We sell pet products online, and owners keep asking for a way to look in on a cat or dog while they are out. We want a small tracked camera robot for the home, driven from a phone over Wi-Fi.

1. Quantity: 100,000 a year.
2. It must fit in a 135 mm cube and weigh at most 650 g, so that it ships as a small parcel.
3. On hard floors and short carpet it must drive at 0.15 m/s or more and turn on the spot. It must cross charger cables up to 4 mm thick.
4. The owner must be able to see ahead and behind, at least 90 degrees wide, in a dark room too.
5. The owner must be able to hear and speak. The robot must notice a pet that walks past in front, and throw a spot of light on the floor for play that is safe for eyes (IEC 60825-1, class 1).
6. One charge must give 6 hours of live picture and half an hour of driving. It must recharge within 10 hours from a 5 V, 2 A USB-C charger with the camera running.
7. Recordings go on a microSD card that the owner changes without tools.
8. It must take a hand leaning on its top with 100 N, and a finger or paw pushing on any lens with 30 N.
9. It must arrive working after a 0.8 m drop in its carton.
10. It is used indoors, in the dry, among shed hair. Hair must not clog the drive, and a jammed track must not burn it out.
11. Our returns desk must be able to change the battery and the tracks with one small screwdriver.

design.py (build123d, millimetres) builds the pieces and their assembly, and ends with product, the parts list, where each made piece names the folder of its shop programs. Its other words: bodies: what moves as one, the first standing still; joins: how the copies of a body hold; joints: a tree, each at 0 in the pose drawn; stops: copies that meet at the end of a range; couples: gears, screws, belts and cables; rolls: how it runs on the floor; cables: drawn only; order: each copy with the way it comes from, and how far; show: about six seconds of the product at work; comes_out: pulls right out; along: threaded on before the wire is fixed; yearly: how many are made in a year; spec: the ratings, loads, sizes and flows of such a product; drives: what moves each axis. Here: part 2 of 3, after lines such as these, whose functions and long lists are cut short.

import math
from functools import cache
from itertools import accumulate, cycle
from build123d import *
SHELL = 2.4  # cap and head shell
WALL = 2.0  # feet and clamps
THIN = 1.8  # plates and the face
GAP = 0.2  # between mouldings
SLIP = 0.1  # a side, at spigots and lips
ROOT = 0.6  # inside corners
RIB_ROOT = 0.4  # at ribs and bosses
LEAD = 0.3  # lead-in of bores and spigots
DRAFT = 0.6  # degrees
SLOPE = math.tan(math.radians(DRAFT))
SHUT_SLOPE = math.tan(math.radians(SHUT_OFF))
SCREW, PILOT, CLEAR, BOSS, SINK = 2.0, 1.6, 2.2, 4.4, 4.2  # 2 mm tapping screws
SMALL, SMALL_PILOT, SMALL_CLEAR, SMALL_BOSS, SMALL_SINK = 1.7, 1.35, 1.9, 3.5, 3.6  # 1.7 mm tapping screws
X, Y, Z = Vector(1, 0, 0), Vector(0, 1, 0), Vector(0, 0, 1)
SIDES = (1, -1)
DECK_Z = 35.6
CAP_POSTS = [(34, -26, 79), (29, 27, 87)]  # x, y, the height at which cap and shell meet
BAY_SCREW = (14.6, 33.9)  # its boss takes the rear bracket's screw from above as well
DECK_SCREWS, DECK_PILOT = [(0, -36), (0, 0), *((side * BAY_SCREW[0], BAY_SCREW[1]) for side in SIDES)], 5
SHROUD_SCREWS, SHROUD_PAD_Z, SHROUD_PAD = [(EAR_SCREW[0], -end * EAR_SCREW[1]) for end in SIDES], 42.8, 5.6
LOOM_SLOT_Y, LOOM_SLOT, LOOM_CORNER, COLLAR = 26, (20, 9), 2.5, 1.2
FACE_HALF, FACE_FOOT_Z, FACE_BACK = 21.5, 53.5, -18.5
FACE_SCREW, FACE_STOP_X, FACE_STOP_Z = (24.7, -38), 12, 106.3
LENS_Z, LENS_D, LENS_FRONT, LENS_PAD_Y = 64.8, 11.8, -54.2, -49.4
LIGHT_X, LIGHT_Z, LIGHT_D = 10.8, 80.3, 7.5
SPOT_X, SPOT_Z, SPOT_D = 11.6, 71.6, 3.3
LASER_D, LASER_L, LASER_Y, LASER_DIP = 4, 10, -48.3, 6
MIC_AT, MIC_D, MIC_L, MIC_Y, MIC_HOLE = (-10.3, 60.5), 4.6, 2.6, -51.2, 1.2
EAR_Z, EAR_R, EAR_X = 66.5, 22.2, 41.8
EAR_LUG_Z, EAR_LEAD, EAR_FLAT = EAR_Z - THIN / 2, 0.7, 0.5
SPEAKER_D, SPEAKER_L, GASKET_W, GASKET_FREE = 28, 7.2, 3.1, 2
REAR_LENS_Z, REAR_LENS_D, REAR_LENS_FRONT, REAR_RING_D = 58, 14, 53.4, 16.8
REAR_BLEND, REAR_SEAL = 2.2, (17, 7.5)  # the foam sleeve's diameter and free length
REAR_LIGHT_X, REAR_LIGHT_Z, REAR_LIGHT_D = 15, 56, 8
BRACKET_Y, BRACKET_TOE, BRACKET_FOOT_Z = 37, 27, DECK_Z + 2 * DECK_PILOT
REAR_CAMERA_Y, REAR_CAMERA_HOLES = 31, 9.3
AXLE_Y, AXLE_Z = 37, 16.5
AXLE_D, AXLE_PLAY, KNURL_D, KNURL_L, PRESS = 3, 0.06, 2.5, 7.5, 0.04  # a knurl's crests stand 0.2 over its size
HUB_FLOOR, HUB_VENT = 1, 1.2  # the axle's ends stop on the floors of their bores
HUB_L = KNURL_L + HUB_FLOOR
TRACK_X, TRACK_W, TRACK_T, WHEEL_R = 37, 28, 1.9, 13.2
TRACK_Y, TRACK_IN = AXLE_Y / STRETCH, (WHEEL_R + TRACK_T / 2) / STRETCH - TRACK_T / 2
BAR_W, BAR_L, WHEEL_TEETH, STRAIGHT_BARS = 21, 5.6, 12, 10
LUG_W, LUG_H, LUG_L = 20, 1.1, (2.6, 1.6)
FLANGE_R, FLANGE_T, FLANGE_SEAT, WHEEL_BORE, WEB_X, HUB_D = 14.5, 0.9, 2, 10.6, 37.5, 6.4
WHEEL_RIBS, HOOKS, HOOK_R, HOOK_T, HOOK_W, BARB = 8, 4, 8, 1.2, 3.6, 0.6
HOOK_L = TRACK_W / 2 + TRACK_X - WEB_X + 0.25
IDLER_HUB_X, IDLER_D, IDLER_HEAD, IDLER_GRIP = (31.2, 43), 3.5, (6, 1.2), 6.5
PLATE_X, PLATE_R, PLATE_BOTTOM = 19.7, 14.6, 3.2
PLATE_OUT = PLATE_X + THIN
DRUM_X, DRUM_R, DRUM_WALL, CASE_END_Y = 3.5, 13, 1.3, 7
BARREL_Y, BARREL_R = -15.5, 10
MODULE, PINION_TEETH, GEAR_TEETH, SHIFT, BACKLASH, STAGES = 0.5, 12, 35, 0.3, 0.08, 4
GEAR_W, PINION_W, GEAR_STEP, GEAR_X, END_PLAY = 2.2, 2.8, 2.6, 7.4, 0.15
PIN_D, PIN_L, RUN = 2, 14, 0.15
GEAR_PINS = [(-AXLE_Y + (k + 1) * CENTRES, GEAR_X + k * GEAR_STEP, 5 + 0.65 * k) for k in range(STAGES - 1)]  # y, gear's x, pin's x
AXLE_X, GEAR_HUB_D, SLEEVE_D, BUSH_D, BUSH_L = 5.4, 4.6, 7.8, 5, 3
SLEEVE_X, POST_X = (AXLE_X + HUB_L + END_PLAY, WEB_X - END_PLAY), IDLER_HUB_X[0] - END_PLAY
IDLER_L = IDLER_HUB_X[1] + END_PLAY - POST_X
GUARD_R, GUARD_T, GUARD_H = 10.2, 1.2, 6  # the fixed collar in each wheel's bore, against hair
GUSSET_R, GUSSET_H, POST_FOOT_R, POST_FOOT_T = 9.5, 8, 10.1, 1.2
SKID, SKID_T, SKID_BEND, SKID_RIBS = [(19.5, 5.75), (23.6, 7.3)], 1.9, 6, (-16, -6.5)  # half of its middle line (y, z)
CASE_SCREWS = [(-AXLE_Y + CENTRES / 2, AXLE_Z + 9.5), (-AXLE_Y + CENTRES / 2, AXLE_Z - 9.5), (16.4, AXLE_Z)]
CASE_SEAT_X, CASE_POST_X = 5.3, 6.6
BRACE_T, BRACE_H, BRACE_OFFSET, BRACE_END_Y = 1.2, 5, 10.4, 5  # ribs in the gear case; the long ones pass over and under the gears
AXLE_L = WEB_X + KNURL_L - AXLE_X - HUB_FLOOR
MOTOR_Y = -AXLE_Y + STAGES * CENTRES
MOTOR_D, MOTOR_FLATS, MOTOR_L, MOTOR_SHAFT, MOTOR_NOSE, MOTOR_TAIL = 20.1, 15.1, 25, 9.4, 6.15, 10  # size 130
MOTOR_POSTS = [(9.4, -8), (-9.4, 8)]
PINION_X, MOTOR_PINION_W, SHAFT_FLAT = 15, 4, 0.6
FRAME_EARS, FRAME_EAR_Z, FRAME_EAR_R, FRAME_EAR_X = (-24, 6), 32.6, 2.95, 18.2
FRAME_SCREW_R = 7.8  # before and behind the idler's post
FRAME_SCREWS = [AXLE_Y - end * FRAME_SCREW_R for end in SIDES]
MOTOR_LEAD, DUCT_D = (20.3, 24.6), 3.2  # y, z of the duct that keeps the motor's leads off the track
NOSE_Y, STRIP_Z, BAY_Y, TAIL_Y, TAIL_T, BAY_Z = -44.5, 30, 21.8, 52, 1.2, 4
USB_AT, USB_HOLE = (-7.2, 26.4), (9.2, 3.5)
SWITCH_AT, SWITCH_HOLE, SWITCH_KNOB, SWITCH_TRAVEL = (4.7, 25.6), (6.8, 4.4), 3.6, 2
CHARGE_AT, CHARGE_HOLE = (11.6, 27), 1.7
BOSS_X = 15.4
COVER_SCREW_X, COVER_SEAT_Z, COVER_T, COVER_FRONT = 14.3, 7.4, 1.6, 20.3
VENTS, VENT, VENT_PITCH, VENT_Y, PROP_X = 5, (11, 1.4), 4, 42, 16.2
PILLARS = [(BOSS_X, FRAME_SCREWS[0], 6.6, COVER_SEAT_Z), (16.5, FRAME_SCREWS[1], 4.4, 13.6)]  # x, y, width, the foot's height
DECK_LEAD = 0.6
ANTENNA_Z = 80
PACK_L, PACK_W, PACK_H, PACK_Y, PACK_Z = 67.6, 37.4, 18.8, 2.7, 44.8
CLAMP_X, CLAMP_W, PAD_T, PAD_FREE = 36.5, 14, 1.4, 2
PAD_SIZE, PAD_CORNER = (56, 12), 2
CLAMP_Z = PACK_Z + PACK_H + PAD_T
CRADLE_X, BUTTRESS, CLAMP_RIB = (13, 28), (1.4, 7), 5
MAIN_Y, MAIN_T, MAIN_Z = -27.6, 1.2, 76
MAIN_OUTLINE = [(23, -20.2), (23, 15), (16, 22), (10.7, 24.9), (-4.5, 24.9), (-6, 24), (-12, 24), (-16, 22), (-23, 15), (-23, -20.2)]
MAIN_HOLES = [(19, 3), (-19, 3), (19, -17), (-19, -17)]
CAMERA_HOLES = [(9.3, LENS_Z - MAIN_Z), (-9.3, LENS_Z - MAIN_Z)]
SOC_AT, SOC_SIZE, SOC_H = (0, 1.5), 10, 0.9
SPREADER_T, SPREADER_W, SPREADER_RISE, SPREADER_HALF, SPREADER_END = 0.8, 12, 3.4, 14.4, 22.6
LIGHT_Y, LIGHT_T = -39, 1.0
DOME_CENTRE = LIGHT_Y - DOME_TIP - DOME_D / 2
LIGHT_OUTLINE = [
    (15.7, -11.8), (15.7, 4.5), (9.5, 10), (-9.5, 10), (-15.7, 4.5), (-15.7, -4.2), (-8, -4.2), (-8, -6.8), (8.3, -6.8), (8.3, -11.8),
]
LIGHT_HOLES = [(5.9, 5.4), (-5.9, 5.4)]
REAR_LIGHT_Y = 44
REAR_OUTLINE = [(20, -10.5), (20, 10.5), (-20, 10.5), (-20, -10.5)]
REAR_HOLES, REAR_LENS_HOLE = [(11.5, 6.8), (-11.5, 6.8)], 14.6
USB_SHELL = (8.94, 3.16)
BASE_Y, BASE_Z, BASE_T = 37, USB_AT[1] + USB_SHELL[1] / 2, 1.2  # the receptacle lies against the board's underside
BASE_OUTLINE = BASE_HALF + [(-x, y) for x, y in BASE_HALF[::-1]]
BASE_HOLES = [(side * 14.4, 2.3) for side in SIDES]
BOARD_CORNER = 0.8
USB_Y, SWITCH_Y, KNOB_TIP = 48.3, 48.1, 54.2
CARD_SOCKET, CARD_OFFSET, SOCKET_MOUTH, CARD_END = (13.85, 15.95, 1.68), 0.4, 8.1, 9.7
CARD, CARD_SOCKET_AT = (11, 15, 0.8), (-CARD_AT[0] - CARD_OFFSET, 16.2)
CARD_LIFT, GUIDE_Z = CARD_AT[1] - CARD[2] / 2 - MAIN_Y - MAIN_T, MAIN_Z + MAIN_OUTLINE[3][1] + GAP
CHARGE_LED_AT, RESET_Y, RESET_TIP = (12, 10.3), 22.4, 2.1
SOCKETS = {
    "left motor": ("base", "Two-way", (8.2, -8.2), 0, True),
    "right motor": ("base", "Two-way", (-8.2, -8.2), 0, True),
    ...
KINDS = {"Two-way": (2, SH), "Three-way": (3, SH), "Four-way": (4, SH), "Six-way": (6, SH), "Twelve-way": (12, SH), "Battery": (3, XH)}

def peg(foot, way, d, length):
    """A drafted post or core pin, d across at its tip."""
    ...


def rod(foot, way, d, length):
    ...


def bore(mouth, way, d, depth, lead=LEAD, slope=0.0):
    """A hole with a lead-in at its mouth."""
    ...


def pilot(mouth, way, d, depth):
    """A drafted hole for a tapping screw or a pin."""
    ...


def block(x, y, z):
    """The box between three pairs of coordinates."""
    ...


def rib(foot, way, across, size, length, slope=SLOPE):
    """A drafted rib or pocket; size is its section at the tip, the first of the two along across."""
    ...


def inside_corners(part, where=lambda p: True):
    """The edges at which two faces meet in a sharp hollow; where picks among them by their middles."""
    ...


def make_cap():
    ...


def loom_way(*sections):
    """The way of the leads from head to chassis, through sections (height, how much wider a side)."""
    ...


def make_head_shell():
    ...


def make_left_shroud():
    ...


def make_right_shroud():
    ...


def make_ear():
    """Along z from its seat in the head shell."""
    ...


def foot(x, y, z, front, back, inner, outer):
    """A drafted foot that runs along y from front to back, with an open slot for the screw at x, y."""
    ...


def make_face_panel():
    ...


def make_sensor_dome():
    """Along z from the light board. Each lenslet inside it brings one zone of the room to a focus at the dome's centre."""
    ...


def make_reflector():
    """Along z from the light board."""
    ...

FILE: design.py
def make_rear_bracket():
    """Carries the rear camera and its light board."""
    back, top, half = BRACKET_Y + THIN, REAR_LENS_Z + 10.5, 14.5
    x, y = BAY_SCREW
    lights = [(u, REAR_LENS_Z + v) for u, v in REAR_HOLES]
    with BuildPart() as bracket:
        with BuildSketch(Plane.XZ.offset(-back)) as plate:
            with Locations((0, BRACKET_FOOT_Z)):
                Rectangle(2 * half, top - BRACKET_FOOT_Z, align=(Align.CENTER, Align.MIN))
            fillet(plate.vertices().group_by(Axis.Y)[-1], 2)
            with Locations((0, BRACKET_FOOT_Z - GAP)):
                Rectangle(2 * x + 8.2, 9, align=(Align.CENTER, Align.MIN))
            with Locations((0, REAR_LENS_Z)):
                Circle(REAR_LENS_HOLE / 2, mode=Mode.SUBTRACT)
        extrude(amount=THIN)
        for side in SIDES:
            add(foot(side * x, y, BRACKET_FOOT_Z, BRACKET_Y, BRACKET_TOE, side * (x - 3.2), side * (x + 3.8)))
            # A gusset takes a push on the lens to the foot's toe
            ends = [(BRACKET_Y, 1.2, 7.5), (BRACKET_TOE + 0.5, 1, 1.5)]
            seats = [(Plane((side * (x + 3), at, BRACKET_FOOT_Z + 1 + high / 2), X, Y), thick, high) for at, thick, high in ends]
            add(Solid.make_loft([Wire.make_rect(thick, high, seat) for seat, thick, high in seats], ruled=True))
            add(peg((side * REAR_CAMERA_HOLES, BRACKET_Y, REAR_LENS_Z), -Y, SMALL_BOSS, BRACKET_Y - REAR_CAMERA_Y))
            add(pilot((side * REAR_CAMERA_HOLES, REAR_CAMERA_Y, REAR_LENS_Z), Y, SMALL_PILOT, 6), mode=Mode.SUBTRACT)
            add(peg((side * 11.5, back, REAR_LENS_Z - 8), Y, 2, REAR_LIGHT_Y - back))
        add([peg((u, back, v), Y, SMALL_BOSS, REAR_LIGHT_Y - back) for u, v in lights])
        add([pilot((u, REAR_LIGHT_Y, v), -Y, SMALL_PILOT, 5.5) for u, v in lights], mode=Mode.SUBTRACT)
    return bracket.part


def make_battery_clamp():
    """A channel that presses the pack into its cradle."""
    with BuildPart() as clamp:
        with BuildSketch():
            RectangleRounded(2 * CLAMP_X + 5.2, CLAMP_W, 2)
            with Locations((CLAMP_X, 0), (-CLAMP_X, 0)):
                Circle(CLEAR / 2, mode=Mode.SUBTRACT)
        extrude(amount=WALL)
        add([rib((0, side * (CLAMP_W / 2 - 1.2), WALL), Z, X, (2 * CLAMP_X, 1.2), CLAMP_RIB) for side in SIDES])
    return clamp.part


def make_battery_pad():
    """Foam, drawn at its free thickness."""
    with BuildPart() as pad:
        with BuildSketch():
            RectangleRounded(*PAD_SIZE, PAD_CORNER)
        extrude(amount=PAD_FREE)
    return pad.part


def make_speaker_gasket():
    """Foam, drawn at its free thickness."""
    with BuildPart() as gasket:
        with BuildSketch():
            Circle(SPEAKER_D / 2)
            Circle(SPEAKER_D / 2 - GASKET_W, mode=Mode.SUBTRACT)
        extrude(amount=GASKET_FREE)
    return gasket.part


def make_heat_spreader():
    """A hat of sheet over the processor."""
    t, half = SPREADER_T, SPREADER_HALF
    with BuildPart() as spreader:
        with BuildSketch(Plane.XZ):
            with BuildLine():
                path = [(-SPREADER_END, t / 2), (-half, t / 2), (-half, SPREADER_RISE + t / 2)]
                FilletPolyline(*path, *[(-x, z) for x, z in path[::-1]], radius=1.5 * t)
            trace(line_width=t)
        extrude(amount=SPREADER_W / 2, both=True)
        with Locations(*[(x, 0, t) for x, _ in MAIN_HOLES[:2]]):
            Hole(CLEAR / 2, t)
    return spreader.part


def make_chassis():
    """A deck over the gear cases, and behind them a bay that is open below."""
    under, inner = DECK_Z - THIN, PLATE_X - THIN
    with BuildPart() as chassis:
        with BuildSketch(Plane.YZ):
            nose = [(NOSE_Y + GAP, DECK_Z), (NOSE_Y, STRIP_Z), (BAY_Y, STRIP_Z), (BAY_Y + (STRIP_Z - BAY_Z) * SLOPE, BAY_Z)]
            Polygon(*nose, (TAIL_Y, BAY_Z), (TAIL_Y, DECK_Z - TAIL_T), (TAIL_Y - TAIL_T, DECK_Z), align=None)
        extrude(amount=PLATE_X, both=True)
        # The deck's edges lead the shrouds past it
        chamfer(chassis.edges().filter_by(Axis.Y).group_by(Axis.Z)[-1], DECK_LEAD)
        front, back = NOSE_Y + THIN, TAIL_Y - TAIL_T - (under - BAY_Z) * SLOPE
        with BuildPart(mode=Mode.SUBTRACT) as room:
            add(rib((0, (front + back) / 2, BAY_Z), Z, X, (2 * inner - 0.3, back - front), under - BAY_Z))
            fillet(room.edges().group_by(Axis.Z)[-1], ROOT)
        for side in SIDES:
            # A boss and a notch for each of the frame's ears
            notch, high = FRAME_EAR_R + SLIP, under - STRIP_Z - GAP
            for ear in FRAME_EARS:
                add(rib((side * BOSS_X, ear, under), -Z, X, (2 * (FRAME_EAR_X - BOSS_X), BOSS - GAP), high))
                add(rib((side * (inner - 0.3), ear, under), -Z, X, (1.6, 3 * notch), high))
                add(block((side * FRAME_EAR_X, side * PLATE_OUT), (ear - notch, ear + notch), (STRIP_Z - 1, DECK_Z)), mode=Mode.SUBTRACT)
                add(pilot((side * FRAME_EAR_X, ear, FRAME_EAR_Z), X * -side, PILOT, 5.2), mode=Mode.SUBTRACT)
            # Cored pillars for the screws before and behind the idler; the first takes the bottom cover's as well
            for x, y, wide, low in PILLARS:
                add(rib((side * x, y, under), -Z, X, (wide, BOSS - GAP), under - low))
                add(rib((side * x, y, DECK_Z), -Z, X, (wide - 2.4, THIN), DECK_Z - AXLE_Z - 2.4), mode=Mode.SUBTRACT)
                add(pilot((side * PLATE_X, y, AXLE_Z), X * -side, PILOT, 6), mode=Mode.SUBTRACT)
            add(pilot((side * COVER_SCREW_X, FRAME_SCREWS[0], COVER_SEAT_Z), Z, PILOT, 4.9), mode=Mode.SUBTRACT)
        # Posts for the base board, holes for the head's screws and a window for its collar
        posts = [Vector(x, BASE_Y + v, BASE_Z + BASE_T) for x, v in BASE_HOLES]
        add([peg((p.X, p.Y, under), -Z, BOSS - GAP, under - p.Z) for p in posts])
        add([pilot(p, Z, PILOT, 5.4) for p in posts] + [bore((x, v, DECK_Z), -Z, CLEAR, THIN) for x, v in DECK_SCREWS], mode=Mode.SUBTRACT)
        add(loom_way((under, COLLAR + SLIP), (DECK_Z - LEAD, COLLAR + SLIP), (DECK_Z, COLLAR + SLIP + LEAD)), mode=Mode.SUBTRACT)
        # The rear panel: USB-C receptacle, slide switch and charge light
        with BuildSketch(Plane.XZ.offset(-TAIL_Y)):
            with Locations(USB_AT):
                SlotOverall(*USB_HOLE)
            with Locations(SWITCH_AT):
                RectangleRounded(*SWITCH_HOLE, LEAD)
            with Locations(CHARGE_AT):
                Circle(CHARGE_HOLE / 2)
        extrude(amount=THIN, mode=Mode.SUBTRACT)
    return chassis.part


def make_bottom_cover():
    """Closes the bay below and in front."""
    half, back = PLATE_X - THIN - 0.1, TAIL_Y - TAIL_T - GAP
    screws = [(side * COVER_SCREW_X, FRAME_SCREWS[0], BAY_Z) for side in SIDES]
    with BuildPart() as cover:
        with BuildSketch(Plane.XY.offset(BAY_Z)):
            with Locations((0, (COVER_FRONT + back) / 2)):
                RectangleRounded(2 * half, back - COVER_FRONT, 0.5)
            # Vents under the charger
            with Locations((0, VENT_Y)), GridLocations(VENT_PITCH, 0, VENTS, 1):
                SlotOverall(*VENT, rotation=90, mode=Mode.SUBTRACT)
        extrude(amount=COVER_T)
        # Two posts reach up to the rear pillars and carry a thumb on the rear edge
        _, y, _, top = PILLARS[1]
        add([peg((side * PROP_X, y, BAY_Z + COVER_T), Z, 2.6, top - SLIP - BAY_Z - COVER_T) for side in SIDES])
        for width, top in ((2 * half - 1.6, MOTOR_LEAD[1] - 3), (22, DECK_Z - THIN - GAP)):
            add(
                rib(
                    (0, COVER_FRONT + 0.85, BAY_Z + COVER_T), Z, X, (width, 1 + 2 * SLOPE * (DECK_Z - THIN - GAP - top)),
                    top - BAY_Z - COVER_T,
                )
            )
        add([peg(at, Z, SINK + 2.2, COVER_SEAT_Z - BAY_Z) for at in screws])
        add([hole for at in screws for hole in (bore(at, Z, SINK, THIN), rod(at, Z, CLEAR, 4))], mode=Mode.SUBTRACT)
    return cover.part


def motor_section(play):
    with BuildSketch() as section:
        Circle(MOTOR_D / 2 + play)
        Rectangle(2 * MOTOR_D, MOTOR_FLATS + 2 * play, mode=Mode.INTERSECT)
    return section.sketch


def case_section(r):
    with BuildSketch() as section:
        SlotCenterToCenter(CASE_END_Y + AXLE_Y, 2 * r)
    return section.sketch.moved(Pos((CASE_END_Y - AXLE_Y) / 2, 0))


def make_track_frame():
    """The left frame: the outer half of the gear case, with the motor's pocket and both wheels' seats."""
    inside, outside = Plane.YZ.offset(PLATE_X), Plane.YZ.offset(PLATE_OUT)
    posts = [Vector(PLATE_OUT, MOTOR_Y + y, AXLE_Z + z) for y, z in MOTOR_POSTS]
    with BuildPart() as frame:
        with BuildSketch(inside):
            with Locations((0, AXLE_Z)):
                SlotCenterToCenter(2 * AXLE_Y, 2 * PLATE_R)
            with Locations(*[(y, FRAME_EAR_Z - 2) for y in FRAME_EARS]):
                Rectangle(2 * FRAME_EAR_R, 4)
            with Locations((0, PLATE_BOTTOM)):
                Rectangle(4 * AXLE_Y, 4, align=(Align.CENTER, Align.MAX), mode=Mode.SUBTRACT)
        extrude(amount=THIN)
        add([rod((PLATE_OUT, y, FRAME_EAR_Z), -X, 2 * FRAME_EAR_R, PLATE_OUT - FRAME_EAR_X) for y in FRAME_EARS])
        # Inner side: the cover's lip and posts, and a boss for each gear
        with BuildSketch(inside):
            with Locations((0, AXLE_Z)):
                add(case_section(DRUM_R - DRUM_WALL - SLIP))
                add(case_section(DRUM_R - DRUM_WALL - 1.1), mode=Mode.SUBTRACT)
        extrude(amount=-1.2)
        add([peg((PLATE_X, y, z), -X, SMALL_BOSS - 0.1, PLATE_X - CASE_POST_X) for y, z in CASE_SCREWS])
        faces = [x + PINION_W + GEAR_W + END_PLAY for _, x, _ in GEAR_PINS]
        add([peg((PLATE_X, y, AXLE_Z), -X, 2 * PIN_D, PLATE_X - x) for (y, _, _), x in zip(GEAR_PINS, faces)])
        add(peg((PLATE_X, -AXLE_Y, AXLE_Z), -X, SLEEVE_D, PLATE_X - SLEEVE_X[0]))
        # Ribs tie the sleeve to the first gear's boss and both posts, and run on to the motor, against the track's pull
        braces = [((-AXLE_Y, AXLE_Z), end) for end in (*CASE_SCREWS[:2], (GEAR_PINS[0][0], AXLE_Z))]
        braces += [[(y, AXLE_Z + side * BRACE_OFFSET) for y in (CASE_SCREWS[0][0], BRACE_END_Y)] for side in SIDES]
        for ends in braces:
            start, end = (Vector(PLATE_X, *at) for at in ends)
            add(rib((start + end) / 2, -X, end - start, ((end - start).length, BRACE_T), BRACE_H))
        fillet(inside_corners(frame.part, lambda p: abs(p.Z - AXLE_Z) < BRACE_OFFSET and -AXLE_Y - SLEEVE_D < p.Y < CASE_END_Y), RIB_ROOT)
        # Outer side: a smooth skid with a ramp at each end carries the track's lower run over cables and sills
        with BuildSketch(outside):
            with BuildLine():
                FilletPolyline(*[(-y, z) for y, z in SKID[::-1]], *SKID, radius=SKID_BEND)
            trace(line_width=SKID_T)
        extrude(amount=MOTOR_L, dir=X, taper=DRAFT)
        fillet(inside_corners(frame.part, lambda p: p.X > PLATE_OUT - SLIP), THIN / 2)
        # The skid's ribs, and the sleeve and the idler's post with their gussets
        for y in SKID_RIBS:
            ends = [(0, 1.4, 10), (MOTOR_L - 2, 1, 1.2)]
            seats = [(Plane((PLATE_OUT + at, y, SKID[0][1] + high / 2), Y, X), thick, high) for at, thick, high in ends]
            add(Solid.make_loft([Wire.make_rect(thick, high, seat) for seat, thick, high in seats], ruled=True))
        # The post has a thick foot, which two screws hold to the chassis against the track's pull
        add(peg((PLATE_OUT, AXLE_Y, AXLE_Z), X, 2 * POST_FOOT_R, POST_FOOT_T))
        for y, d, start, end in ((-AXLE_Y, SLEEVE_D, PLATE_OUT, SLEEVE_X[1]), (AXLE_Y, HUB_D, PLATE_OUT + POST_FOOT_T, POST_X)):
            root = Vector(start, y, AXLE_Z)
            add(peg(root, X, d, end - start))
            for across in (Y + Z, Y - Z):
                sections = [(2 * GUSSET_R, 1.3, Plane(root, across, X)), (d - 1, 1.1, Plane(root + X * GUSSET_H, across, X))]
                add(Solid.make_loft([Wire.make_rect(*section) for section in sections], ruled=True))
        fillet(inside_corners(frame.part, lambda p: p.X > PLATE_OUT - SLIP), RIB_ROOT)
        # A collar in each wheel's bore keeps hair from the hub; the idler's is notched for the frame's rear screws
        with BuildPart():
            for y in (-AXLE_Y, AXLE_Y):
                add(peg((PLATE_OUT, y, AXLE_Z), X, 2 * GUARD_R, GUARD_H))
                add(peg((PLATE_OUT + GUARD_H, y, AXLE_Z), -X, 2 * (GUARD_R - GUARD_T), GUARD_H), mode=Mode.SUBTRACT)
            notch = rib((PLATE_OUT + GUARD_H, AXLE_Y, AXLE_Z), -X, Y, (3 * GUARD_R, SINK + GAP), GUARD_H - POST_FOOT_T)
            add(notch, mode=Mode.SUBTRACT)
        # The motor's pocket, which stands on the skid by two legs, its posts and the leads' duct
        with BuildSketch(outside):
            with Locations((MOTOR_Y, AXLE_Z)):
                add(motor_section(1.5))
            with Locations((MOTOR_Y, SKID[0][1])):
                Rectangle(MOTOR_D - 5, 4, align=(Align.CENTER, Align.MIN))
                Rectangle(MOTOR_D / 2 + 1, 4, align=(Align.CENTER, Align.MIN), mode=Mode.SUBTRACT)
        extrude(amount=MOTOR_L / 2, taper=DRAFT)
        add([peg((PLATE_OUT, *MOTOR_LEAD), X, DUCT_D + 2, MOTOR_L / 2), *(peg(p, X, 2 * SCREW, MOTOR_L) for p in posts)])
        add(rib(posts[0] - Y - Z * 1.3, X, Y, (4, 1.8), MOTOR_L))
        with BuildSketch(outside.offset(MOTOR_L)):
            with Locations((MOTOR_Y, AXLE_Z)):
                add(motor_section(SLIP + MOTOR_L * SLOPE))
        extrude(amount=-MOTOR_L, taper=DRAFT, mode=Mode.SUBTRACT)
        holes = [pilot(p + X * MOTOR_L, -X, PILOT, 9) for p in posts] + [bore((PLATE_OUT, MOTOR_Y, AXLE_Z), -X, MOTOR_NOSE + RUN, THIN)]
        holes += [peg(posts[0] - X * THIN - Z * 0.4, X, 2, MOTOR_L - 9)]  # cores the lower post
        holes += [pilot((CASE_POST_X, y, z), X, SMALL_PILOT, 6) for y, z in CASE_SCREWS]
        holes += [pilot((x, y, AXLE_Z), X, PIN_D + SLIP, start + PIN_L + 0.1 - x) for (y, _, start), x in zip(GEAR_PINS, faces)]
        # Each bush is shut in between its shoulder and a hub
        holes += [bore((x, -AXLE_Y, AXLE_Z), way, BUSH_D - PRESS, BUSH_L) for x, way in zip(SLEEVE_X, (X, -X))]
        holes += [peg((SLEEVE_X[0], -AXLE_Y, AXLE_Z), X, AXLE_D + 0.5, SLEEVE_X[1] - SLEEVE_X[0] - BUSH_L)]
        holes += [pilot((POST_X, AXLE_Y, AXLE_Z), -X, KNURL_D + 2 * PRESS, IDLER_GRIP)]  # held by the knurl's crests
        holes += [peg((PLATE_X, AXLE_Y, AXLE_Z), X, AXLE_D, POST_X - IDLER_GRIP - PLATE_X)]
        holes += [rod((PLATE_X, y, AXLE_Z), X, CLEAR, THIN + POST_FOOT_T) for y in FRAME_SCREWS]
        holes += [pilot((PLATE_OUT + MOTOR_L / 2, *MOTOR_LEAD), -X, DUCT_D, MOTOR_L / 2 + THIN)]
        holes += [
            hole
            for y in FRAME_EARS
            for hole in (rod((PLATE_OUT, y, FRAME_EAR_Z), -X, 2 * SCREW, THIN), rod((PLATE_OUT, y, FRAME_EAR_Z), -X, CLEAR, 4))
        ]
        add(holes, mode=Mode.SUBTRACT)
    return frame.part


def make_left_frame():
    return make_track_frame()


def make_right_frame():
    with BuildPart() as frame:
        add(make_track_frame())
        mirror(about=Plane.YZ, mode=Mode.REPLACE)
    return frame.part


def make_gear_cover():
    """The inner half of the gear case, whose nose is the drum. Along z from the robot's middle; x runs backward."""
    floor = DRUM_X + DRUM_WALL
    screws = [(y, z - AXLE_Z) for y, z in CASE_SCREWS]
    with BuildPart() as cover:
        with BuildSketch(Plane.XY.offset(PLATE_X)):
            add(case_section(DRUM_R))
        extrude(amount=DRUM_X - PLATE_X, taper=DRAFT)
        fillet(cover.edges().group_by(Axis.Z)[0], 0.8)
        with BuildSketch(Plane.XY.offset(PLATE_X)):
            add(case_section(DRUM_R - DRUM_WALL))
        extrude(amount=floor - PLATE_X, taper=DRAFT, mode=Mode.SUBTRACT)
        fillet(cover.edges().filter_by_position(Axis.Z, floor - 0.01, floor + 0.01), ROOT)
        # Half of the barrel between the drums
        barrel, high = (BARREL_Y, 0, DRUM_X), DRUM_X - SLIP
        add(peg(barrel, -Z, 2 * BARREL_R, high) - peg((BARREL_Y, 0, SLIP), Z, 2 * (BARREL_R - DRUM_WALL), high))
        fillet(inside_corners(cover.part), ROOT)
        # Bosses for the screws and the gear pins, and a tube that keeps the pinion on the motor's shaft
        keeper = PINION_X - 2 * GAP
        add([peg((y, 0, floor), Z, 2 * PIN_D, x - END_PLAY - floor) for y, x, _ in GEAR_PINS])
        add(peg((MOTOR_Y, 0, floor), Z, GEAR_HUB_D, keeper - floor))
        fillet(inside_corners(cover.part), RIB_ROOT)
        add([peg((*at, floor), Z, SMALL_SINK + 2.1, CASE_POST_X - floor) for at in screws])
        holes = [bore((y, 0, x - END_PLAY), -Z, PIN_D + SLIP, x - END_PLAY - start + 0.1) for y, x, start in GEAR_PINS]
        holes += [peg((MOTOR_Y, 0, keeper), -Z, PIN_D + 0.5, keeper - floor)]
        holes += [
            hole
            for at in screws
            for hole in (rod((*at, DRUM_X), Z, SMALL_SINK, CASE_SEAT_X - DRUM_X), rod((*at, DRUM_X), Z, SMALL_CLEAR, 4))
        ]
        add(holes, mode=Mode.SUBTRACT)
    return cover.part


def make_motor_cap():
    """Holds the motor in its pocket."""
    half, r = math.hypot(*MOTOR_POSTS[0]), MOTOR_TAIL / 2 + 3
    with BuildPart() as cap:
        with BuildSketch() as plate:
            SlotCenterToCenter(2 * half, 5.2)
            Circle(r)
            fillet([v for v in plate.vertices() if 1 < abs(v.X) < r and abs(v.Y) > 1], 2)
            Circle((MOTOR_TAIL + GAP) / 2, mode=Mode.SUBTRACT)
            with Locations((half, 0), (-half, 0)):
                Circle(CLEAR / 2, mode=Mode.SUBTRACT)
        extrude(amount=THIN)
    return cap.part


def spur(teeth, shift, turn=0.0):
    """The outline of an involute gear with a pressure angle of 20 degrees; tooth 0 points along x, turned by so many pitches."""
    pressure, pitch = math.radians(20), MODULE * teeth / 2
    base, tip, root = pitch * math.cos(pressure), pitch + MODULE * (1 + shift), pitch - MODULE * (1.25 - shift)
    involute = lambda a: math.tan(a) - a
    half = (MODULE * (math.pi / 2 + 2 * shift * math.tan(pressure)) - BACKLASH / 2) / (2 * pitch) + involute(pressure)
    start = max(base, root + 0.12)
    flank = [(r, half - involute(math.acos(base / r))) for r in (start, (start + tip) / 2, tip)]
    edges = []
    for k in range(teeth):
        at = lambda r, a: Vector(r, 0).rotate(Axis.Z, math.degrees(a) + (k + turn) * 360 / teeth)
        rise, fall = [at(r, -a) for r, a in flank], [at(r, a) for r, a in flank[::-1]]
        heel = flank[0][1] + 0.06 / root
        gap = [fall[-1], at(root, heel), at(root, 2 * math.pi / teeth - heel), at(start, 2 * math.pi / teeth - flank[0][1])]
        edges += [
            Edge.make_three_point_arc(*rise), Edge.make_line(rise[-1], fall[0]), Edge.make_three_point_arc(*fall),
            *map(Edge.make_line, gap, gap[1:]),
        ]
    return Face(Wire(edges))


def make_motor_pinion():
    with BuildPart() as pinion:
        extrude(spur(PINION_TEETH, SHIFT, 0.5), amount=MOTOR_PINION_W, dir=Z)
        flat = block((SHAFT_FLAT - 0.01, PIN_D), (-PIN_D, PIN_D), (0, MOTOR_PINION_W))
        add(bore((0, 0, MOTOR_PINION_W), -Z, PIN_D - PRESS, MOTOR_PINION_W) - flat, mode=Mode.SUBTRACT)
    return pinion.part


def make_compound_gear():
    with BuildPart() as gear:
        extrude(spur(PINION_TEETH, SHIFT, 0.5), amount=PINION_W, dir=Z)
        extrude(spur(GEAR_TEETH, -SHIFT).moved(Pos(0, 0, PINION_W)), amount=GEAR_W, dir=Z)
        add(bore((0, 0, PINION_W + GEAR_W), -Z, PIN_D + RUN, PINION_W + GEAR_W), mode=Mode.SUBTRACT)
    return gear.part


def make_output_gear():
    """Along z from its inner end; pressed on until the axle meets the floor of its bore."""
    wheel = GEAR_X + GAP - AXLE_X
    with BuildPart() as gear:
        extrude(spur(GEAR_TEETH, -SHIFT).moved(Pos(0, 0, wheel)), amount=GEAR_W, dir=Z)
        add([rod((0, 0, 0), Z, GEAR_HUB_D, wheel), peg((0, 0, wheel + GEAR_W), Z, GEAR_HUB_D, HUB_L - wheel - GEAR_W)])
        add([bore((0, 0, HUB_L), -Z, KNURL_D - PRESS, KNURL_L), rod((0, 0, 0), Z, HUB_VENT, HUB_FLOOR)], mode=Mode.SUBTRACT)
    return gear.part

def axle_profile():
    """Radius and height along the drive axle's outline."""
    end, r = AXLE_L / 2, KNURL_D / 2
    half = [((AXLE_D - AXLE_PLAY) / 2, end - KNURL_L - 0.5), (r, end - KNURL_L), (r, end - LEAD), (r - LEAD, end), (0, end)]
    return [(x, -z) for x, z in half[::-1]] + half


def make_drive_axle():
    """Both ends are knurled, and thin enough to pass the bushes; its length sets the end play."""
    with BuildPart() as axle:
        with BuildSketch(Plane.XZ):
            Polygon(*axle_profile(), align=None)
        revolve(axis=Axis.Z)
    return axle.part


def make_idler_pin():
    """Headed; its knurled end is pressed into the frame up to the shoulder, which sets the idler's end play."""
    with BuildPart() as pin:
        add([rod((0, 0, 0), -Z, IDLER_D, IDLER_L), rod((0, 0, -IDLER_L), -Z, KNURL_D, IDLER_GRIP + LEAD)])
        Cylinder(IDLER_HEAD[0] / 2, IDLER_HEAD[1], align=(Align.CENTER, Align.CENTER, Align.MIN))
        chamfer(pin.edges().sort_by(Axis.Z)[0], LEAD)
        fillet(pin.edges().sort_by(Axis.Z)[-1], LEAD)
    return pin.part


def lug(r, play):
    """The section of a lug inside the track, where that lies at radius r about the origin."""
    root, tip = (length / 2 + play for length in LUG_L)
    return [(r + 0.5, -root - 0.2), (r + 0.5, root + 0.2), (r - LUG_H - play, tip), (r - LUG_H - play, -tip)]


@cache
def wheel():
    """Rim, inner flange and web of sprocket and idler; along z from the middle of the track."""
    near, far, web = -TRACK_W / 2 - GAP, TRACK_W / 2 + 0.1, WEB_X - TRACK_X
    with BuildPart() as part:
        with BuildSketch(Plane.XY.offset(near)):
            Circle(WHEEL_R - near * SLOPE)
            with PolarLocations(0, WHEEL_TEETH):
                Polygon(*lug(WHEEL_R, SLIP), align=None, mode=Mode.SUBTRACT)
        extrude(amount=far - near, taper=DRAFT)
        with Locations((0, 0, near - FLANGE_T / 2)):
            Cylinder(FLANGE_R, FLANGE_T)
        with BuildSketch(Plane.XZ):
            r = WHEEL_BORE
            Polygon((0, near - FLANGE_T), (r + 0.2, near - FLANGE_T), (r - 0.1, web), (0, web), align=None)
            Polygon((0, web + THIN), (r - 0.3, web + THIN), (r, far - LEAD), (r + LEAD, far), (0, far), align=None)
        revolve(axis=Axis.Z, mode=Mode.SUBTRACT)
        with PolarLocations((HUB_D / 2 + r) / 2 - 0.2, WHEEL_RIBS, start_angle=180 / WHEEL_RIBS):
            add(rib((0, 0, web + THIN), Z, X, (r - HUB_D / 2 + 0.8, 1), 3.4))
        # Windows for the flange's hooks, and between them holes through which the frame's rear screws are driven
        with BuildSketch(Plane.XY.offset(web)):
            with PolarLocations(HOOK_R, HOOKS, start_angle=180 / HOOKS):
                Rectangle(HOOK_R, HOOK_W + 2 * GAP)
            Circle(HOOK_R + HOOK_T + BARB + LEAD, mode=Mode.INTERSECT)
            Circle(HOOK_R - SLIP, mode=Mode.SUBTRACT)
            with PolarLocations(FRAME_SCREW_R, HOOKS):
                Circle((SINK + GAP) / 2)
        extrude(amount=THIN, mode=Mode.SUBTRACT)
    return part.part


def make_sprocket():
    """Pressed on until the axle meets the floor of its bore."""
    web = WEB_X - TRACK_X
    with BuildPart() as sprocket:
        add(wheel())
        add(peg((0, 0, web), Z, HUB_D, HUB_L))
        add([bore((0, 0, web), Z, KNURL_D - PRESS, KNURL_L), rod((0, 0, web), Z, HUB_VENT, HUB_L)], mode=Mode.SUBTRACT)
    return sprocket.part


def make_idler():
    web, (near, far) = WEB_X - TRACK_X, (x - TRACK_X for x in IDLER_HUB_X)
    with BuildPart() as idler:
        add(wheel())
        add([peg((0, 0, web), Z, HUB_D, far - web), peg((0, 0, web), -Z, HUB_D, web - near)])
        add([bore((0, 0, z), way, IDLER_D + GAP, (far - near) / 2) for z, way in ((far, -Z), (near, Z))], mode=Mode.SUBTRACT)
    return idler.part


def make_wheel_flange():
    """Its four hooks catch behind the wheel's web once the track is on; pried outward, they let go."""
    r, deep, tip = WHEEL_BORE - RUN, FLANGE_SEAT, -HOOK_L - 2.4
    with BuildPart() as flange:
        with BuildSketch(Plane.XZ):
            barb = [(HOOK_R, -HOOK_L), (HOOK_R - BARB, -HOOK_L), (HOOK_R - BARB, -HOOK_L - 0.4), (HOOK_R + LEAD, tip)]
            root = HOOK_R + (HOOK_L + FLANGE_T) * SHUT_SLOPE
            Polygon((root, FLANGE_T), *barb, (HOOK_R + HOOK_T - 0.1, tip), (r - GAP, -deep), (r - GAP, FLANGE_T), align=None)
        revolve(axis=Axis.Z)
        with BuildPart(mode=Mode.INTERSECT):
            with PolarLocations(HOOK_R, HOOKS, start_angle=180 / HOOKS):
                add(rib((0, 0, FLANGE_T), -Z, X, (2 * (r - HOOK_R), HOOK_W), FLANGE_T - tip))
        with BuildSketch(Plane.XZ):
            spigot = [(r - 1, FLANGE_T), (r - 1, -deep), (r - GAP, -deep), (r, GAP - deep), (r, 0)]
            Polygon(*spigot, (FLANGE_R, 0), (FLANGE_R, FLANGE_T), align=None)
        revolve(axis=Axis.Z)
    return flange.part


def track_stations(offset):
    """Places round the track, one to each pitch, with x pointing outward."""
    pitch, per_end = 2 * TRACK_Y / STRAIGHT_BARS, WHEEL_TEETH // 2
    half = [Pos(TRACK_Y, 0) * Rot(0, 0, (k + offset) * 180 / per_end - 90) for k in range(per_end)]
    half += [Pos(TRACK_Y - (k + offset) * pitch, 0) * Rot(0, 0, 90) for k in range(STRAIGHT_BARS)]
    return half + [Rot(0, 0, 180) * place for place in half]


def make_track():
    """An endless band with tread bars outside and driving lugs inside, drawn at its free length; z is across it."""
    band = TRACK_IN + TRACK_T
    with BuildPart() as track:
        with BuildSketch():
            SlotCenterToCenter(2 * TRACK_Y, 2 * band)
            SlotCenterToCenter(2 * TRACK_Y, 2 * TRACK_IN, mode=Mode.SUBTRACT)
        extrude(amount=TRACK_W / 2, both=True)
        fillet([e for e in track.edges().filter_by(Plane.XY) if max(abs((e @ 0.5).Y), abs((e @ 0.5).X) - TRACK_Y) > band - 0.1], 0.7)
        with BuildSketch():
            with Locations(*track_stations(0)):
                Polygon(*lug(TRACK_IN, -SLIP), align=None)
        extrude(amount=LUG_W / 2, both=True)
        ends = [(band - 0.5, BAR_L + 0.3, BAR_W + 0.4), (AXLE_Z, BAR_L - 1, BAR_W - 1.4)]
        bar = Solid.make_loft([Wire.make_rect(long, wide, Plane.YZ.offset(r)) for r, long, wide in ends], ruled=True)
        with Locations(*track_stations(0.5)):
            add(bar - block((AXLE_Z - 0.4, AXLE_Z + 1), (0.8, BAR_L), (-BAR_W / 4, BAR_W / 4)))
    return track.part


def board(outline, thickness, holes, round_holes=()):
    with BuildPart() as part:
        with BuildSketch() as shape:
            Polygon(*outline, align=None)
            fillet(shape.vertices(), BOARD_CORNER)
            for x, y, d in (*holes, *round_holes):
                with Locations((x, y)):
                    Circle(d / 2, mode=Mode.SUBTRACT)
        extrude(amount=thickness, dir=Z)
    return part.part


def make_main_board():
    return board(MAIN_OUTLINE, MAIN_T, [(*at, CLEAR) for at in MAIN_HOLES] + [(*at, SMALL_CLEAR) for at in CAMERA_HOLES])


def make_front_light_board():
    return board(LIGHT_OUTLINE, LIGHT_T, [(*at, SMALL_CLEAR) for at in LIGHT_HOLES])


def make_rear_light_board():
    return board(REAR_OUTLINE, LIGHT_T, [(*at, SMALL_CLEAR) for at in REAR_HOLES], [(0, 0, REAR_LENS_HOLE)])


def make_base_board():
    return board(BASE_OUTLINE, BASE_T, [(*at, CLEAR) for at in BASE_HOLES])


# Bought parts


def turned(*steps):
    """Lengths (diameter, from, to) along z."""
    with BuildPart() as part:
        add([rod((0, 0, low), Z, d, high - low) for d, low, high in steps])
    return part.part


def make_screw(d, length):
    """Pan-head tapping screw with a cross recess."""
    head, high = 0.95 * d, 0.83 * d
    with BuildPart() as screw:
        with BuildSketch(Plane.XZ):
            Polygon(
                (0, -length), (0.1 * d, -length), (d / 2, 0.8 * d - length), (d / 2, 0), (head, 0), (head, 0.48 * d), (0.65 * d, high),
                (0, high), align=None,
            )
        revolve(axis=Axis.Z)
        with BuildSketch(Plane.XY.offset(high)):
            Rectangle(d, 0.22 * d)
            Rectangle(0.22 * d, d)
        extrude(amount=-0.45 * d, mode=Mode.SUBTRACT)
    return screw.part


def make_gear_pin():
    with BuildPart() as pin:
        add(turned((PIN_D, 0, PIN_L)))
        chamfer(pin.edges().filter_by(GeomType.CIRCLE), 0.2)
    return pin.part


def make_motor():
    """Size 130; along z from its front face toward its tail."""
    with BuildPart() as motor:
        with BuildSketch():
            add(motor_section(0))
        extrude(amount=MOTOR_L)
        add(turned((MOTOR_NOSE, -1.7, 0), (MOTOR_TAIL, 0, MOTOR_L + 2.3)))
        add([block((side * 4, side * 2.5), (7, 9), (MOTOR_L - 3, MOTOR_L - 2.6)) for side in SIDES])
        add(rod((0, 0, -2), Z, PIN_D + 0.06, MOTOR_L + 2), mode=Mode.SUBTRACT)
    return motor.part


def make_motor_shaft():
    """With a flat, whose shoulder stops the pinion."""
    with BuildPart() as shaft:
        add(turned((PIN_D, -MOTOR_SHAFT, MOTOR_L - 0.1)))
        add(block((SHAFT_FLAT, PIN_D), (-PIN_D, PIN_D), (-MOTOR_SHAFT, PINION_X + MOTOR_PINION_W - PLATE_OUT)), mode=Mode.SUBTRACT)
    return shaft.part


def make_battery_pack():
    with BuildPart() as pack:
        with BuildSketch(Plane.YZ):
            SlotOverall(PACK_W, PACK_H)
        extrude(amount=PACK_L / 2, both=True)
        fillet(pack.edges().filter_by(Plane.YZ), 1)
    return pack.part


def lens_glass(d, top, crown):
    """The front element, which lies in a recess 1.5 deep in a barrel that ends at top."""
    with BuildPart() as glass:
        with BuildSketch(Plane.XZ):
            with BuildLine():
                TangentArc((0, top - 0.1), (d / 2, top - 0.1 - crown), tangent=(1, 0))
                Polyline((d / 2, top - 0.1 - crown), (d / 2, top - 1.5), (0, top - 1.5), (0, top - 0.1))
            make_face()
        revolve(axis=Axis.Z)
    return glass.part


def make_front_lens():
    """Holder and M12 x 0.5 lens over the image sensor; along z from the main board."""
    top, collar = MAIN_Y - LENS_FRONT, MAIN_Y - LENS_PAD_Y - 1.4
    with BuildPart() as lens:
        Box(14, 14, 7.5, align=(Align.CENTER, Align.CENTER, Align.MIN))
        with BuildSketch():
            SlotCenterToCenter(2 * CAMERA_HOLES[0][0], 4)
        extrude(amount=5)
        add(turned((13.6, 7.5, 14), (12, 14, collar - 2), (15, collar - 2, collar), (LENS_D, collar, top)))
        add(
            [slab(12, 12, 6), bore((0, 0, top), -Z, 8, 1.5, 0.7)] + [rod((x, 0, 0), Z, SMALL_PILOT, 5) for x, _ in CAMERA_HOLES],
            mode=Mode.SUBTRACT,
        )
    return lens.part


def make_front_glass():
    return lens_glass(8, MAIN_Y - LENS_FRONT, 0.8)


def make_rear_camera():
    """Sensor board, holder and M12 x 0.5 lens; along z from the board's face."""
    top = REAR_LENS_FRONT - REAR_CAMERA_Y
    with BuildPart() as camera:
        with BuildSketch():
            RectangleRounded(23, 20, 1)
            with Locations((REAR_CAMERA_HOLES, 0), (-REAR_CAMERA_HOLES, 0)):
                Circle(SMALL_CLEAR / 2, mode=Mode.SUBTRACT)
        extrude(amount=-1)
        Box(14, 14, 5.5, align=(Align.CENTER, Align.CENTER, Align.MIN))
        add([turned((13.6, 5.5, 10), (12, 10, 13), (REAR_LENS_D, 13, top)), block((-5, 5), (4, 8.5), (-2.8, -1))])
        add(bore((0, 0, top), -Z, 6, 1.5, 1.1), mode=Mode.SUBTRACT)
    return camera.part


def make_rear_glass():
    return lens_glass(6, REAR_LENS_FRONT - REAR_CAMERA_Y, 0.9)


def ring(inner, outer, high):
    with BuildPart() as part:
        with BuildSketch():
            Circle(outer / 2)
            Circle(inner / 2, mode=Mode.SUBTRACT)
        extrude(amount=high)
    return part.part


def make_speaker():
    with BuildPart() as speaker:
        with BuildSketch(Plane.XZ):
            r = SPEAKER_D / 2
            Polygon(
                (0, 0), (7, 0), (7, 4.2), (r - 2, SPEAKER_L - 1.8), (r, SPEAKER_L - 1.8), (r, SPEAKER_L), (r - 3, SPEAKER_L),
                (4, SPEAKER_L - 2.6), (0, SPEAKER_L - 1.6), align=None,
            )
        revolve(axis=Axis.Z)
    return speaker.part


def domed(d, high):
    """A leaded lamp, along z from its board."""
    with BuildPart() as lamp:
        add(turned((d, 0, high)))
        fillet(lamp.edges().sort_by(Axis.Z)[-1], 0.4 * d)
    return lamp.part


def slab(x, y, z):
    with BuildPart() as part:
        Box(x, y, z, align=(Align.CENTER, Align.CENTER, Align.MIN))
    return part.part


def make_rear_led():
    with BuildPart() as led:
        add(slab(3.5, 3.5, 0.8))
        add(domed(2.8, 2))
    return led.part


def make_usb_socket():
    """USB Type-C receptacle, GCT USB4125, which lies flat on its board: its mouth is the standard's 8.34 x 2.56, 6.2 deep."""
    centre = USB_SHELL[1] / 2
    with BuildPart() as socket:
        with BuildSketch(Plane.XZ):
            with Locations((0, centre)):
                SlotOverall(*USB_SHELL)
        extrude(amount=3.4, both=True)
        with BuildSketch(Plane.XZ.offset(-3.4)):
            with Locations((0, centre)):
                SlotOverall(8.34, 2.56)
        extrude(amount=6.2, mode=Mode.SUBTRACT)
        add(block((-3.35, 3.35), (-2.8, 1.7), (centre - 0.35, centre + 0.35)))
    return socket.part


def make_switch_body():
    with BuildPart() as body:
        add(slab(8.6, 4.4, 4.7))
        half = (SWITCH_KNOB + SWITCH_TRAVEL) / 2
        add([block((-half, half), (-1.2, 1.4), (0.4, 4.3)), block((-half, half), (1.4, 2.2), (0.8, 3.9))], mode=Mode.SUBTRACT)
    return body.part


def make_switch_slider():
    with BuildPart() as slider:
        half = SWITCH_KNOB / 2
        add([block((-half, half), (-1.15, 1.35), (0.45, 4.25)), block((-half, half), (1.35, KNOB_TIP - SWITCH_Y), (0.85, 3.85))])
        chamfer(slider.edges().group_by(Axis.Y)[-1], LEAD)
    return slider.part


def make_card_socket():
    """Push-push, for a microSD card of 11 x 15: a push of 0.8 frees the latch, and its spring lifts the card by 4."""
    (wide, long, high), half = CARD_SOCKET, CARD[0] / 2 + 0.05
    with BuildPart() as socket:
        add(block((-wide / 2, wide / 2), (SOCKET_MOUTH - long, SOCKET_MOUTH), (0, high)))
        # The card stands on the ejector, whose spring and latch are left undrawn
        slot = (CARD_OFFSET - half, CARD_OFFSET + half), (CARD_END - CARD[1], CARD_END), (CARD_LIFT - 0.05, CARD_LIFT + CARD[2] + 0.05)
        add(block(*slot), mode=Mode.SUBTRACT)
    return socket.part


def make_charge_led():
    """Its light pipe reaches into the rear panel from a holder that hangs under the base board."""
    x, z = CHARGE_LED_AT[0] - CHARGE_AT[0], BASE_Z - CHARGE_AT[1]
    with BuildPart() as led:
        add(block((-1.2, 1.5), (-1.6, 2.3), (0, z + 1.4)))
        add(Plane((x, 0, z), z_dir=Y) * domed(CHARGE_HOLE - 0.3, TAIL_Y - 0.3 - BASE_Y - CHARGE_LED_AT[1]))
    return led.part


def make_motion_sensor():
    """On a spacer, which brings its two elements to the dome's centre; along z from the light board."""
    top = DOME_CENTRE + 0.7
    return turned((4.7, 0, top), (5.4, top - 4.5, top - 3.9))


def plug_section(kind, play):
    """Keyed by a rib on one side."""
    ways, (pitch, ends, wide, _, _, wall, offset) = KINDS[kind]
    with BuildSketch() as section:
        with Locations((0, offset)):
            Rectangle(pitch * (ways - 1) + ends - 2 * (wall - play), wide - 2 * (wall - play))
            Rectangle(0.6 + 2 * play, wide / 2, align=(Align.CENTER, Align.MIN))
    return section.sketch


def make_socket(kind):
    ways, (pitch, ends, wide, high, _, wall, offset) = KINDS[kind]
    with BuildPart() as socket:
        add(slab(pitch * (ways - 1) + ends, wide, high).moved(Pos(0, offset)))
        extrude(plug_section(kind, 0).moved(Pos(0, 0, 2 * wall)), amount=high, dir=Z, mode=Mode.SUBTRACT)
    return socket.part


def make_plug(kind):
    ways, (pitch, ends, wide, high, mated, wall, offset) = KINDS[kind]
    with BuildPart() as plug:
        extrude(plug_section(kind, 0.01).moved(Pos(0, 0, 2 * wall)), amount=mated - 2 * wall, dir=Z)
        add(slab(pitch * (ways - 1) + ends, wide, 0.8).moved(Pos(0, offset, mated - 0.8)))
    return plug.part


def facing(at, way, across=None):
    """Puts a piece's origin at a point, with its z along way."""
    return Plane(at, x_dir=across or (Y if abs(way.X) > 0.5 else X), z_dir=way).location


def on_axle(x, y):
    """The left and the right place of a round piece whose z points outward."""
    return [facing((side * x, y, AXLE_Z), X * side) for side in SIDES]


MAIN = facing((0, MAIN_Y, MAIN_Z), Y, -X)
MAIN_TOP = MAIN * Pos(0, 0, MAIN_T)
LIGHT = facing((0, LIGHT_Y + LIGHT_T, LIGHT_Z), -Y)
LIGHT_TOP = LIGHT * Pos(0, 0, LIGHT_T)
REAR = facing((0, REAR_LIGHT_Y, REAR_LENS_Z), Y, -X)
REAR_TOP = REAR * Pos(0, 0, LIGHT_T)
BASE = Pos(0, BASE_Y, BASE_Z)
EARS = [facing((side * EAR_X, 0, EAR_Z), X * side, Y * side) for side in SIDES]
MOTOR_TAILS = [facing((side * (PLATE_OUT + MOTOR_L), MOTOR_Y, AXLE_Z), X * side, (0, *MOTOR_POSTS[0])) for side in SIDES]
CAMERA = facing((0, MAIN_Y, LENS_Z), -Y)
REAR_CAMERA = facing((0, REAR_CAMERA_Y, REAR_LENS_Z), Y, -X)
LASER = facing((-SPOT_X, LASER_Y + 0.25, SPOT_Z), (-Y).rotate(Axis.X, LASER_DIP))
MICROPHONE = facing((MIC_AT[0], MIC_Y, MIC_AT[1]), Y)
HANGING = Rot(0, 180, 0)
SWITCH = Pos(SWITCH_AT[0], SWITCH_Y, BASE_Z) * HANGING
CARD_SEAT = MAIN_TOP * Pos(*CARD_SOCKET_AT)
EAR_TOP = EAR_Z + EAR_R + GAP + SHELL
pad_x = lambda z: EAR_X - THIN - (EAR_TOP - z) * SLOPE  # the face behind an ear
ANTENNA = facing((-pad_x(ANTENNA_Z), 0, ANTENNA_Z), Vector(1, 0, SLOPE))
BOARDS = {"base": (BASE, BASE_T), "main": (MAIN, MAIN_T), "light": (LIGHT, LIGHT_T), "rear": (REAR, LIGHT_T)}
SEATS = {
    use: BOARDS[on][0] * Pos(*at) * Rot(0, 0, turn) * (HANGING if under else Pos(0, 0, BOARDS[on][1]))
    for use, (on, _, at, turn, under) in SOCKETS.items()
}
USES = {kind: [use for use in SOCKETS if SOCKETS[use][1] == kind] for kind in KINDS}

# Every screw's place, by what it holds: 2 x 6, 2 x 8 and 1.7 x 5
SCREWS = {
    "frame": [facing((side * PLATE_X, y, FRAME_EAR_Z), X * side) for side in SIDES for y in FRAME_EARS],
    "bracket": [Pos(side * BAY_SCREW[0], BAY_SCREW[1], BRACKET_FOOT_Z + WALL) for side in SIDES],
    "shroud": [facing((side * x, y, SHROUD_PAD_Z - 2), -Z) for side in SIDES for x, y in SHROUD_SCREWS],
    "deck": [facing((x, y, DECK_Z - THIN), -Z) for x, y in DECK_SCREWS],
    "base": [BASE * facing((x, y, 0), -Z) for x, y in BASE_HOLES],
    "cover": [facing((side * COVER_SCREW_X, FRAME_SCREWS[0], BAY_Z + THIN), -Z) for side in SIDES],
}
LONG_SCREWS = {
    "motor": [facing((side * (PLATE_OUT + MOTOR_L + THIN), MOTOR_Y + y, AXLE_Z + z), X * side) for side in SIDES for y, z in MOTOR_POSTS],
    "ear": [Pos(side * x, y, EAR_LUG_Z + THIN) for side in SIDES for x, y in SHROUD_SCREWS],
    "clamp": [Pos(side * CLAMP_X, PACK_Y, CLAMP_Z + WALL) for side in SIDES],
    "main": [MAIN_TOP * Pos(x, y, SPREADER_T * (k < 2)) for k, (x, y) in enumerate(MAIN_HOLES)],
    "face": [Pos(side * FACE_SCREW[0], FACE_SCREW[1], FACE_FOOT_Z + WALL) for side in SIDES],
    "bay": [facing((side * (PLATE_OUT + POST_FOOT_T), y, AXLE_Z), X * side) for side in SIDES for y in FRAME_SCREWS],
    "cap": [facing((side * x, y, z - 1.6), -Z) for side in SIDES for x, y, z in CAP_POSTS],
}
SMALL_SCREWS = {
    "case": [facing((side * CASE_SEAT_X, y, z), X * -side) for side in SIDES for y, z in CASE_SCREWS],
    "camera": [MAIN_TOP * Pos(x, y) for x, y in CAMERA_HOLES],
    "light": [LIGHT * facing((x, y, 0), -Z) for x, y in LIGHT_HOLES],
    "rear light": [REAR_TOP * Pos(x, y) for x, y in REAR_HOLES],
    "rear camera": [REAR_CAMERA * facing((side * REAR_CAMERA_HOLES, 0, -1), -Z) for side in SIDES],
}

# Foam seals, the thermal pad and the microphone's boot are drawn at their free sizes.
if __name__ == "__main__":
    def copies(piece, places):
        return [place * piece for place in places]

    assembly = Compound(children=[
        Location() * make_chassis(),  # Chassis-1
        Location() * make_bottom_cover(),  # Bottom cover-1
        Location() * make_left_frame(),  # Left frame-1
        Location() * make_right_frame(),  # Right frame-1
        *copies(make_gear_cover(), on_axle(0, 0)),  # Gear cover
        *copies(make_motor(), on_axle(PLATE_OUT, MOTOR_Y)[:1] + [facing((-PLATE_OUT, MOTOR_Y, AXLE_Z), -X, -Y)]),  # Motor
        *copies(make_motor_shaft(), on_axle(PLATE_OUT, MOTOR_Y)),  # Motor shaft
        *copies(make_motor_cap(), MOTOR_TAILS),  # Motor cap
        *copies(make_motor_pinion(), on_axle(PINION_X, MOTOR_Y)),  # Motor pinion
        *copies(make_gear_pin(), [place for y, _, x in GEAR_PINS for place in on_axle(x, y)]),  # Gear pin
        *copies(make_compound_gear(), [place for y, x, _ in GEAR_PINS for place in on_axle(x, y)]),  # Compound gear
        *copies(make_output_gear(), on_axle(AXLE_X, -AXLE_Y)),  # Output gear
        *copies(ring(AXLE_D, BUSH_D, BUSH_L), on_axle(SLEEVE_X[0], -AXLE_Y) + on_axle(SLEEVE_X[1] - BUSH_L, -AXLE_Y)),  # Bush
        *copies(make_drive_axle(), on_axle(AXLE_X + HUB_FLOOR + AXLE_L / 2, -AXLE_Y)),  # Drive axle
        *copies(make_sprocket(), on_axle(TRACK_X, -AXLE_Y)),  # Sprocket
        *copies(make_idler(), on_axle(TRACK_X, AXLE_Y)),  # Idler
        *copies(make_idler_pin(), on_axle(IDLER_HUB_X[1] + END_PLAY, AXLE_Y)),  # Idler pin
        *copies(make_wheel_flange(), [place for y in (-AXLE_Y, AXLE_Y) for place in on_axle(TRACK_X + TRACK_W / 2 + 0.1, y)]),  # Wheel flange
        *copies(make_track(), [facing((side * TRACK_X, 0, AXLE_Z), X) for side in SIDES]),  # Track
        Location() * make_left_shroud(),  # Left shroud-1
        Location() * make_right_shroud(),  # Right shroud-1
        BASE * make_base_board(),  # Base board-1
        Pos(USB_AT[0], USB_Y, BASE_Z) * HANGING * make_usb_socket(),  # USB socket-1
        SWITCH * make_switch_body(),  # Power switch-1
        SWITCH * Pos(SWITCH_TRAVEL / 2, 0, 0) * make_switch_slider(),  # Switch slider-1
        BASE * Pos(*CHARGE_LED_AT) * HANGING * make_charge_led(),  # Charge LED-1
        Location() * make_head_shell(),  # Head shell-1
        Location() * make_cap(),  # Cap-1
        *copies(make_ear(), EARS),  # Ear
        EARS[0] * make_speaker(),  # Speaker-1
        EARS[0] * Pos(0, 0, SPEAKER_L) * make_speaker_gasket(),  # Speaker gasket-1
        ANTENNA * slab(26, 7, 0.3),  # Antenna-1
        Pos(0, PACK_Y, PACK_Z + PACK_H / 2) * make_battery_pack(),  # Battery pack-1
        Pos(0, PACK_Y, CLAMP_Z - PAD_FREE) * make_battery_pad(),  # Battery pad-1
        Pos(0, PACK_Y, CLAMP_Z) * make_battery_clamp(),  # Battery clamp-1
        Location() * make_face_panel(),  # Face panel-1
        LIGHT_TOP * make_sensor_dome(),  # Sensor dome-1
        *copies(make_reflector(), [LIGHT_TOP * Pos(side * LIGHT_X, 0) for side in SIDES]),  # Reflector
        LIGHT * make_front_light_board(),  # Front light board-1
        *copies(domed(4, 7.6), [LIGHT_TOP * Pos(side * LIGHT_X, 0) for side in SIDES]),  # Front LED
        LIGHT_TOP * Pos(SPOT_X, SPOT_Z - LIGHT_Z) * domed(3, 11.6),  # Status LED-1
        LIGHT_TOP * make_motion_sensor(),  # Motion sensor-1
        LASER * turned((LASER_D, -LASER_L, 0)),  # Laser-1
        LASER * turned((2.8, 0, 2.2)),  # Laser lens-1
        MICROPHONE * turned((MIC_D + GAP, 0, MIC_L)),  # Microphone-1
        CAMERA * make_front_lens(),  # Front lens-1
        CAMERA * make_front_glass(),  # Front glass-1
        facing((0, LENS_PAD_Y + 1.4, LENS_Z), -Y) * ring(LENS_D, 15, 2),  # Front lens seal-1
        MAIN * make_main_board(),  # Main board-1
        MAIN_TOP * Pos(*SOC_AT) * slab(SOC_SIZE, SOC_SIZE, SOC_H),  # Processor-1
        MAIN_TOP * Pos(*SOC_AT, SOC_H) * slab(SOC_SIZE, SOC_SIZE - 1, 3),  # Thermal pad-1
        MAIN_TOP * Pos(0, MAIN_HOLES[0][1]) * make_heat_spreader(),  # Heat spreader-1
        CARD_SEAT * make_card_socket(),  # Card socket-1
        CARD_SEAT * Pos(CARD_OFFSET, CARD_END - CARD[1] / 2, CARD_LIFT) * slab(*CARD),  # Memory card-1
        Location() * make_rear_bracket(),  # Rear bracket-1
        REAR_CAMERA * make_rear_camera(),  # Rear camera-1
        REAR_CAMERA * make_rear_glass(),  # Rear glass-1
        REAR * make_rear_light_board(),  # Rear light board-1
        *copies(make_rear_led(), [REAR_TOP * Pos(side * REAR_LIGHT_X, REAR_LIGHT_Z - REAR_LENS_Z) for side in SIDES]),  # Rear LED
        REAR_TOP * ring(REAR_LENS_D, *REAR_SEAL),  # Rear lens seal-1
        *copies(make_socket("Two-way"), [SEATS[use] for use in USES["Two-way"]]),  # Two-way socket
        *copies(make_plug("Two-way"), [SEATS[use] for use in USES["Two-way"]]),  # Two-way plug
        *copies(make_socket("Three-way"), [SEATS[use] for use in USES["Three-way"]]),  # Three-way socket
        *copies(make_plug("Three-way"), [SEATS[use] for use in USES["Three-way"]]),  # Three-way plug
        *copies(make_socket("Four-way"), [SEATS[use] for use in USES["Four-way"]]),  # Four-way socket
        *copies(make_plug("Four-way"), [SEATS[use] for use in USES["Four-way"]]),  # Four-way plug
        *copies(make_socket("Battery"), [SEATS[use] for use in USES["Battery"]]),  # Battery socket
        *copies(make_plug("Battery"), [SEATS[use] for use in USES["Battery"]]),  # Battery plug
        *copies(make_socket("Six-way"), [SEATS[use] for use in USES["Six-way"]]),  # Six-way socket
        *copies(make_plug("Six-way"), [SEATS[use] for use in USES["Six-way"]]),  # Six-way plug
        *copies(make_socket("Twelve-way"), [SEATS[use] for use in USES["Twelve-way"]]),  # Twelve-way socket
        *copies(make_plug("Twelve-way"), [SEATS[use] for use in USES["Twelve-way"]]),  # Twelve-way plug
        *copies(make_screw(SCREW, 6), sum(SCREWS.values(), [])),  # Screw
        *copies(make_screw(SCREW, 8), sum(LONG_SCREWS.values(), [])),  # Long screw
        *copies(make_screw(SMALL, 5), sum(SMALL_SCREWS.values(), [])),  # Small screw
    ])


def screws(use, part=slice(None)):
    """The names of the screws that have that use."""
    for name, table in (("Screw", SCREWS), ("Long screw", LONG_SCREWS), ("Small screw", SMALL_SCREWS)):
        uses = [key for key, places in table.items() for _ in places]
        if use in table:
            return [f"{name}-{k + 1}" for k, key in enumerate(uses) if key == use][part]


def connectors(half, *uses):
    """The names of the sockets or plugs that have those uses."""
    return [f"{kind} {half}-{USES[kind].index(use) + 1}" for use in uses for kind in [SOCKETS[use][1]]]


def put(names, way, travel=30):
    return {"put": names if isinstance(names, list) else [names], "from": list(way), "travel": travel}


def made(folder, material, finish):
    return {"folder": folder, "material": material, "finish": finish}


def bought(name, finish, material, grams):
    return {"bought": name, "finish": finish, "material": material, "grams": grams}
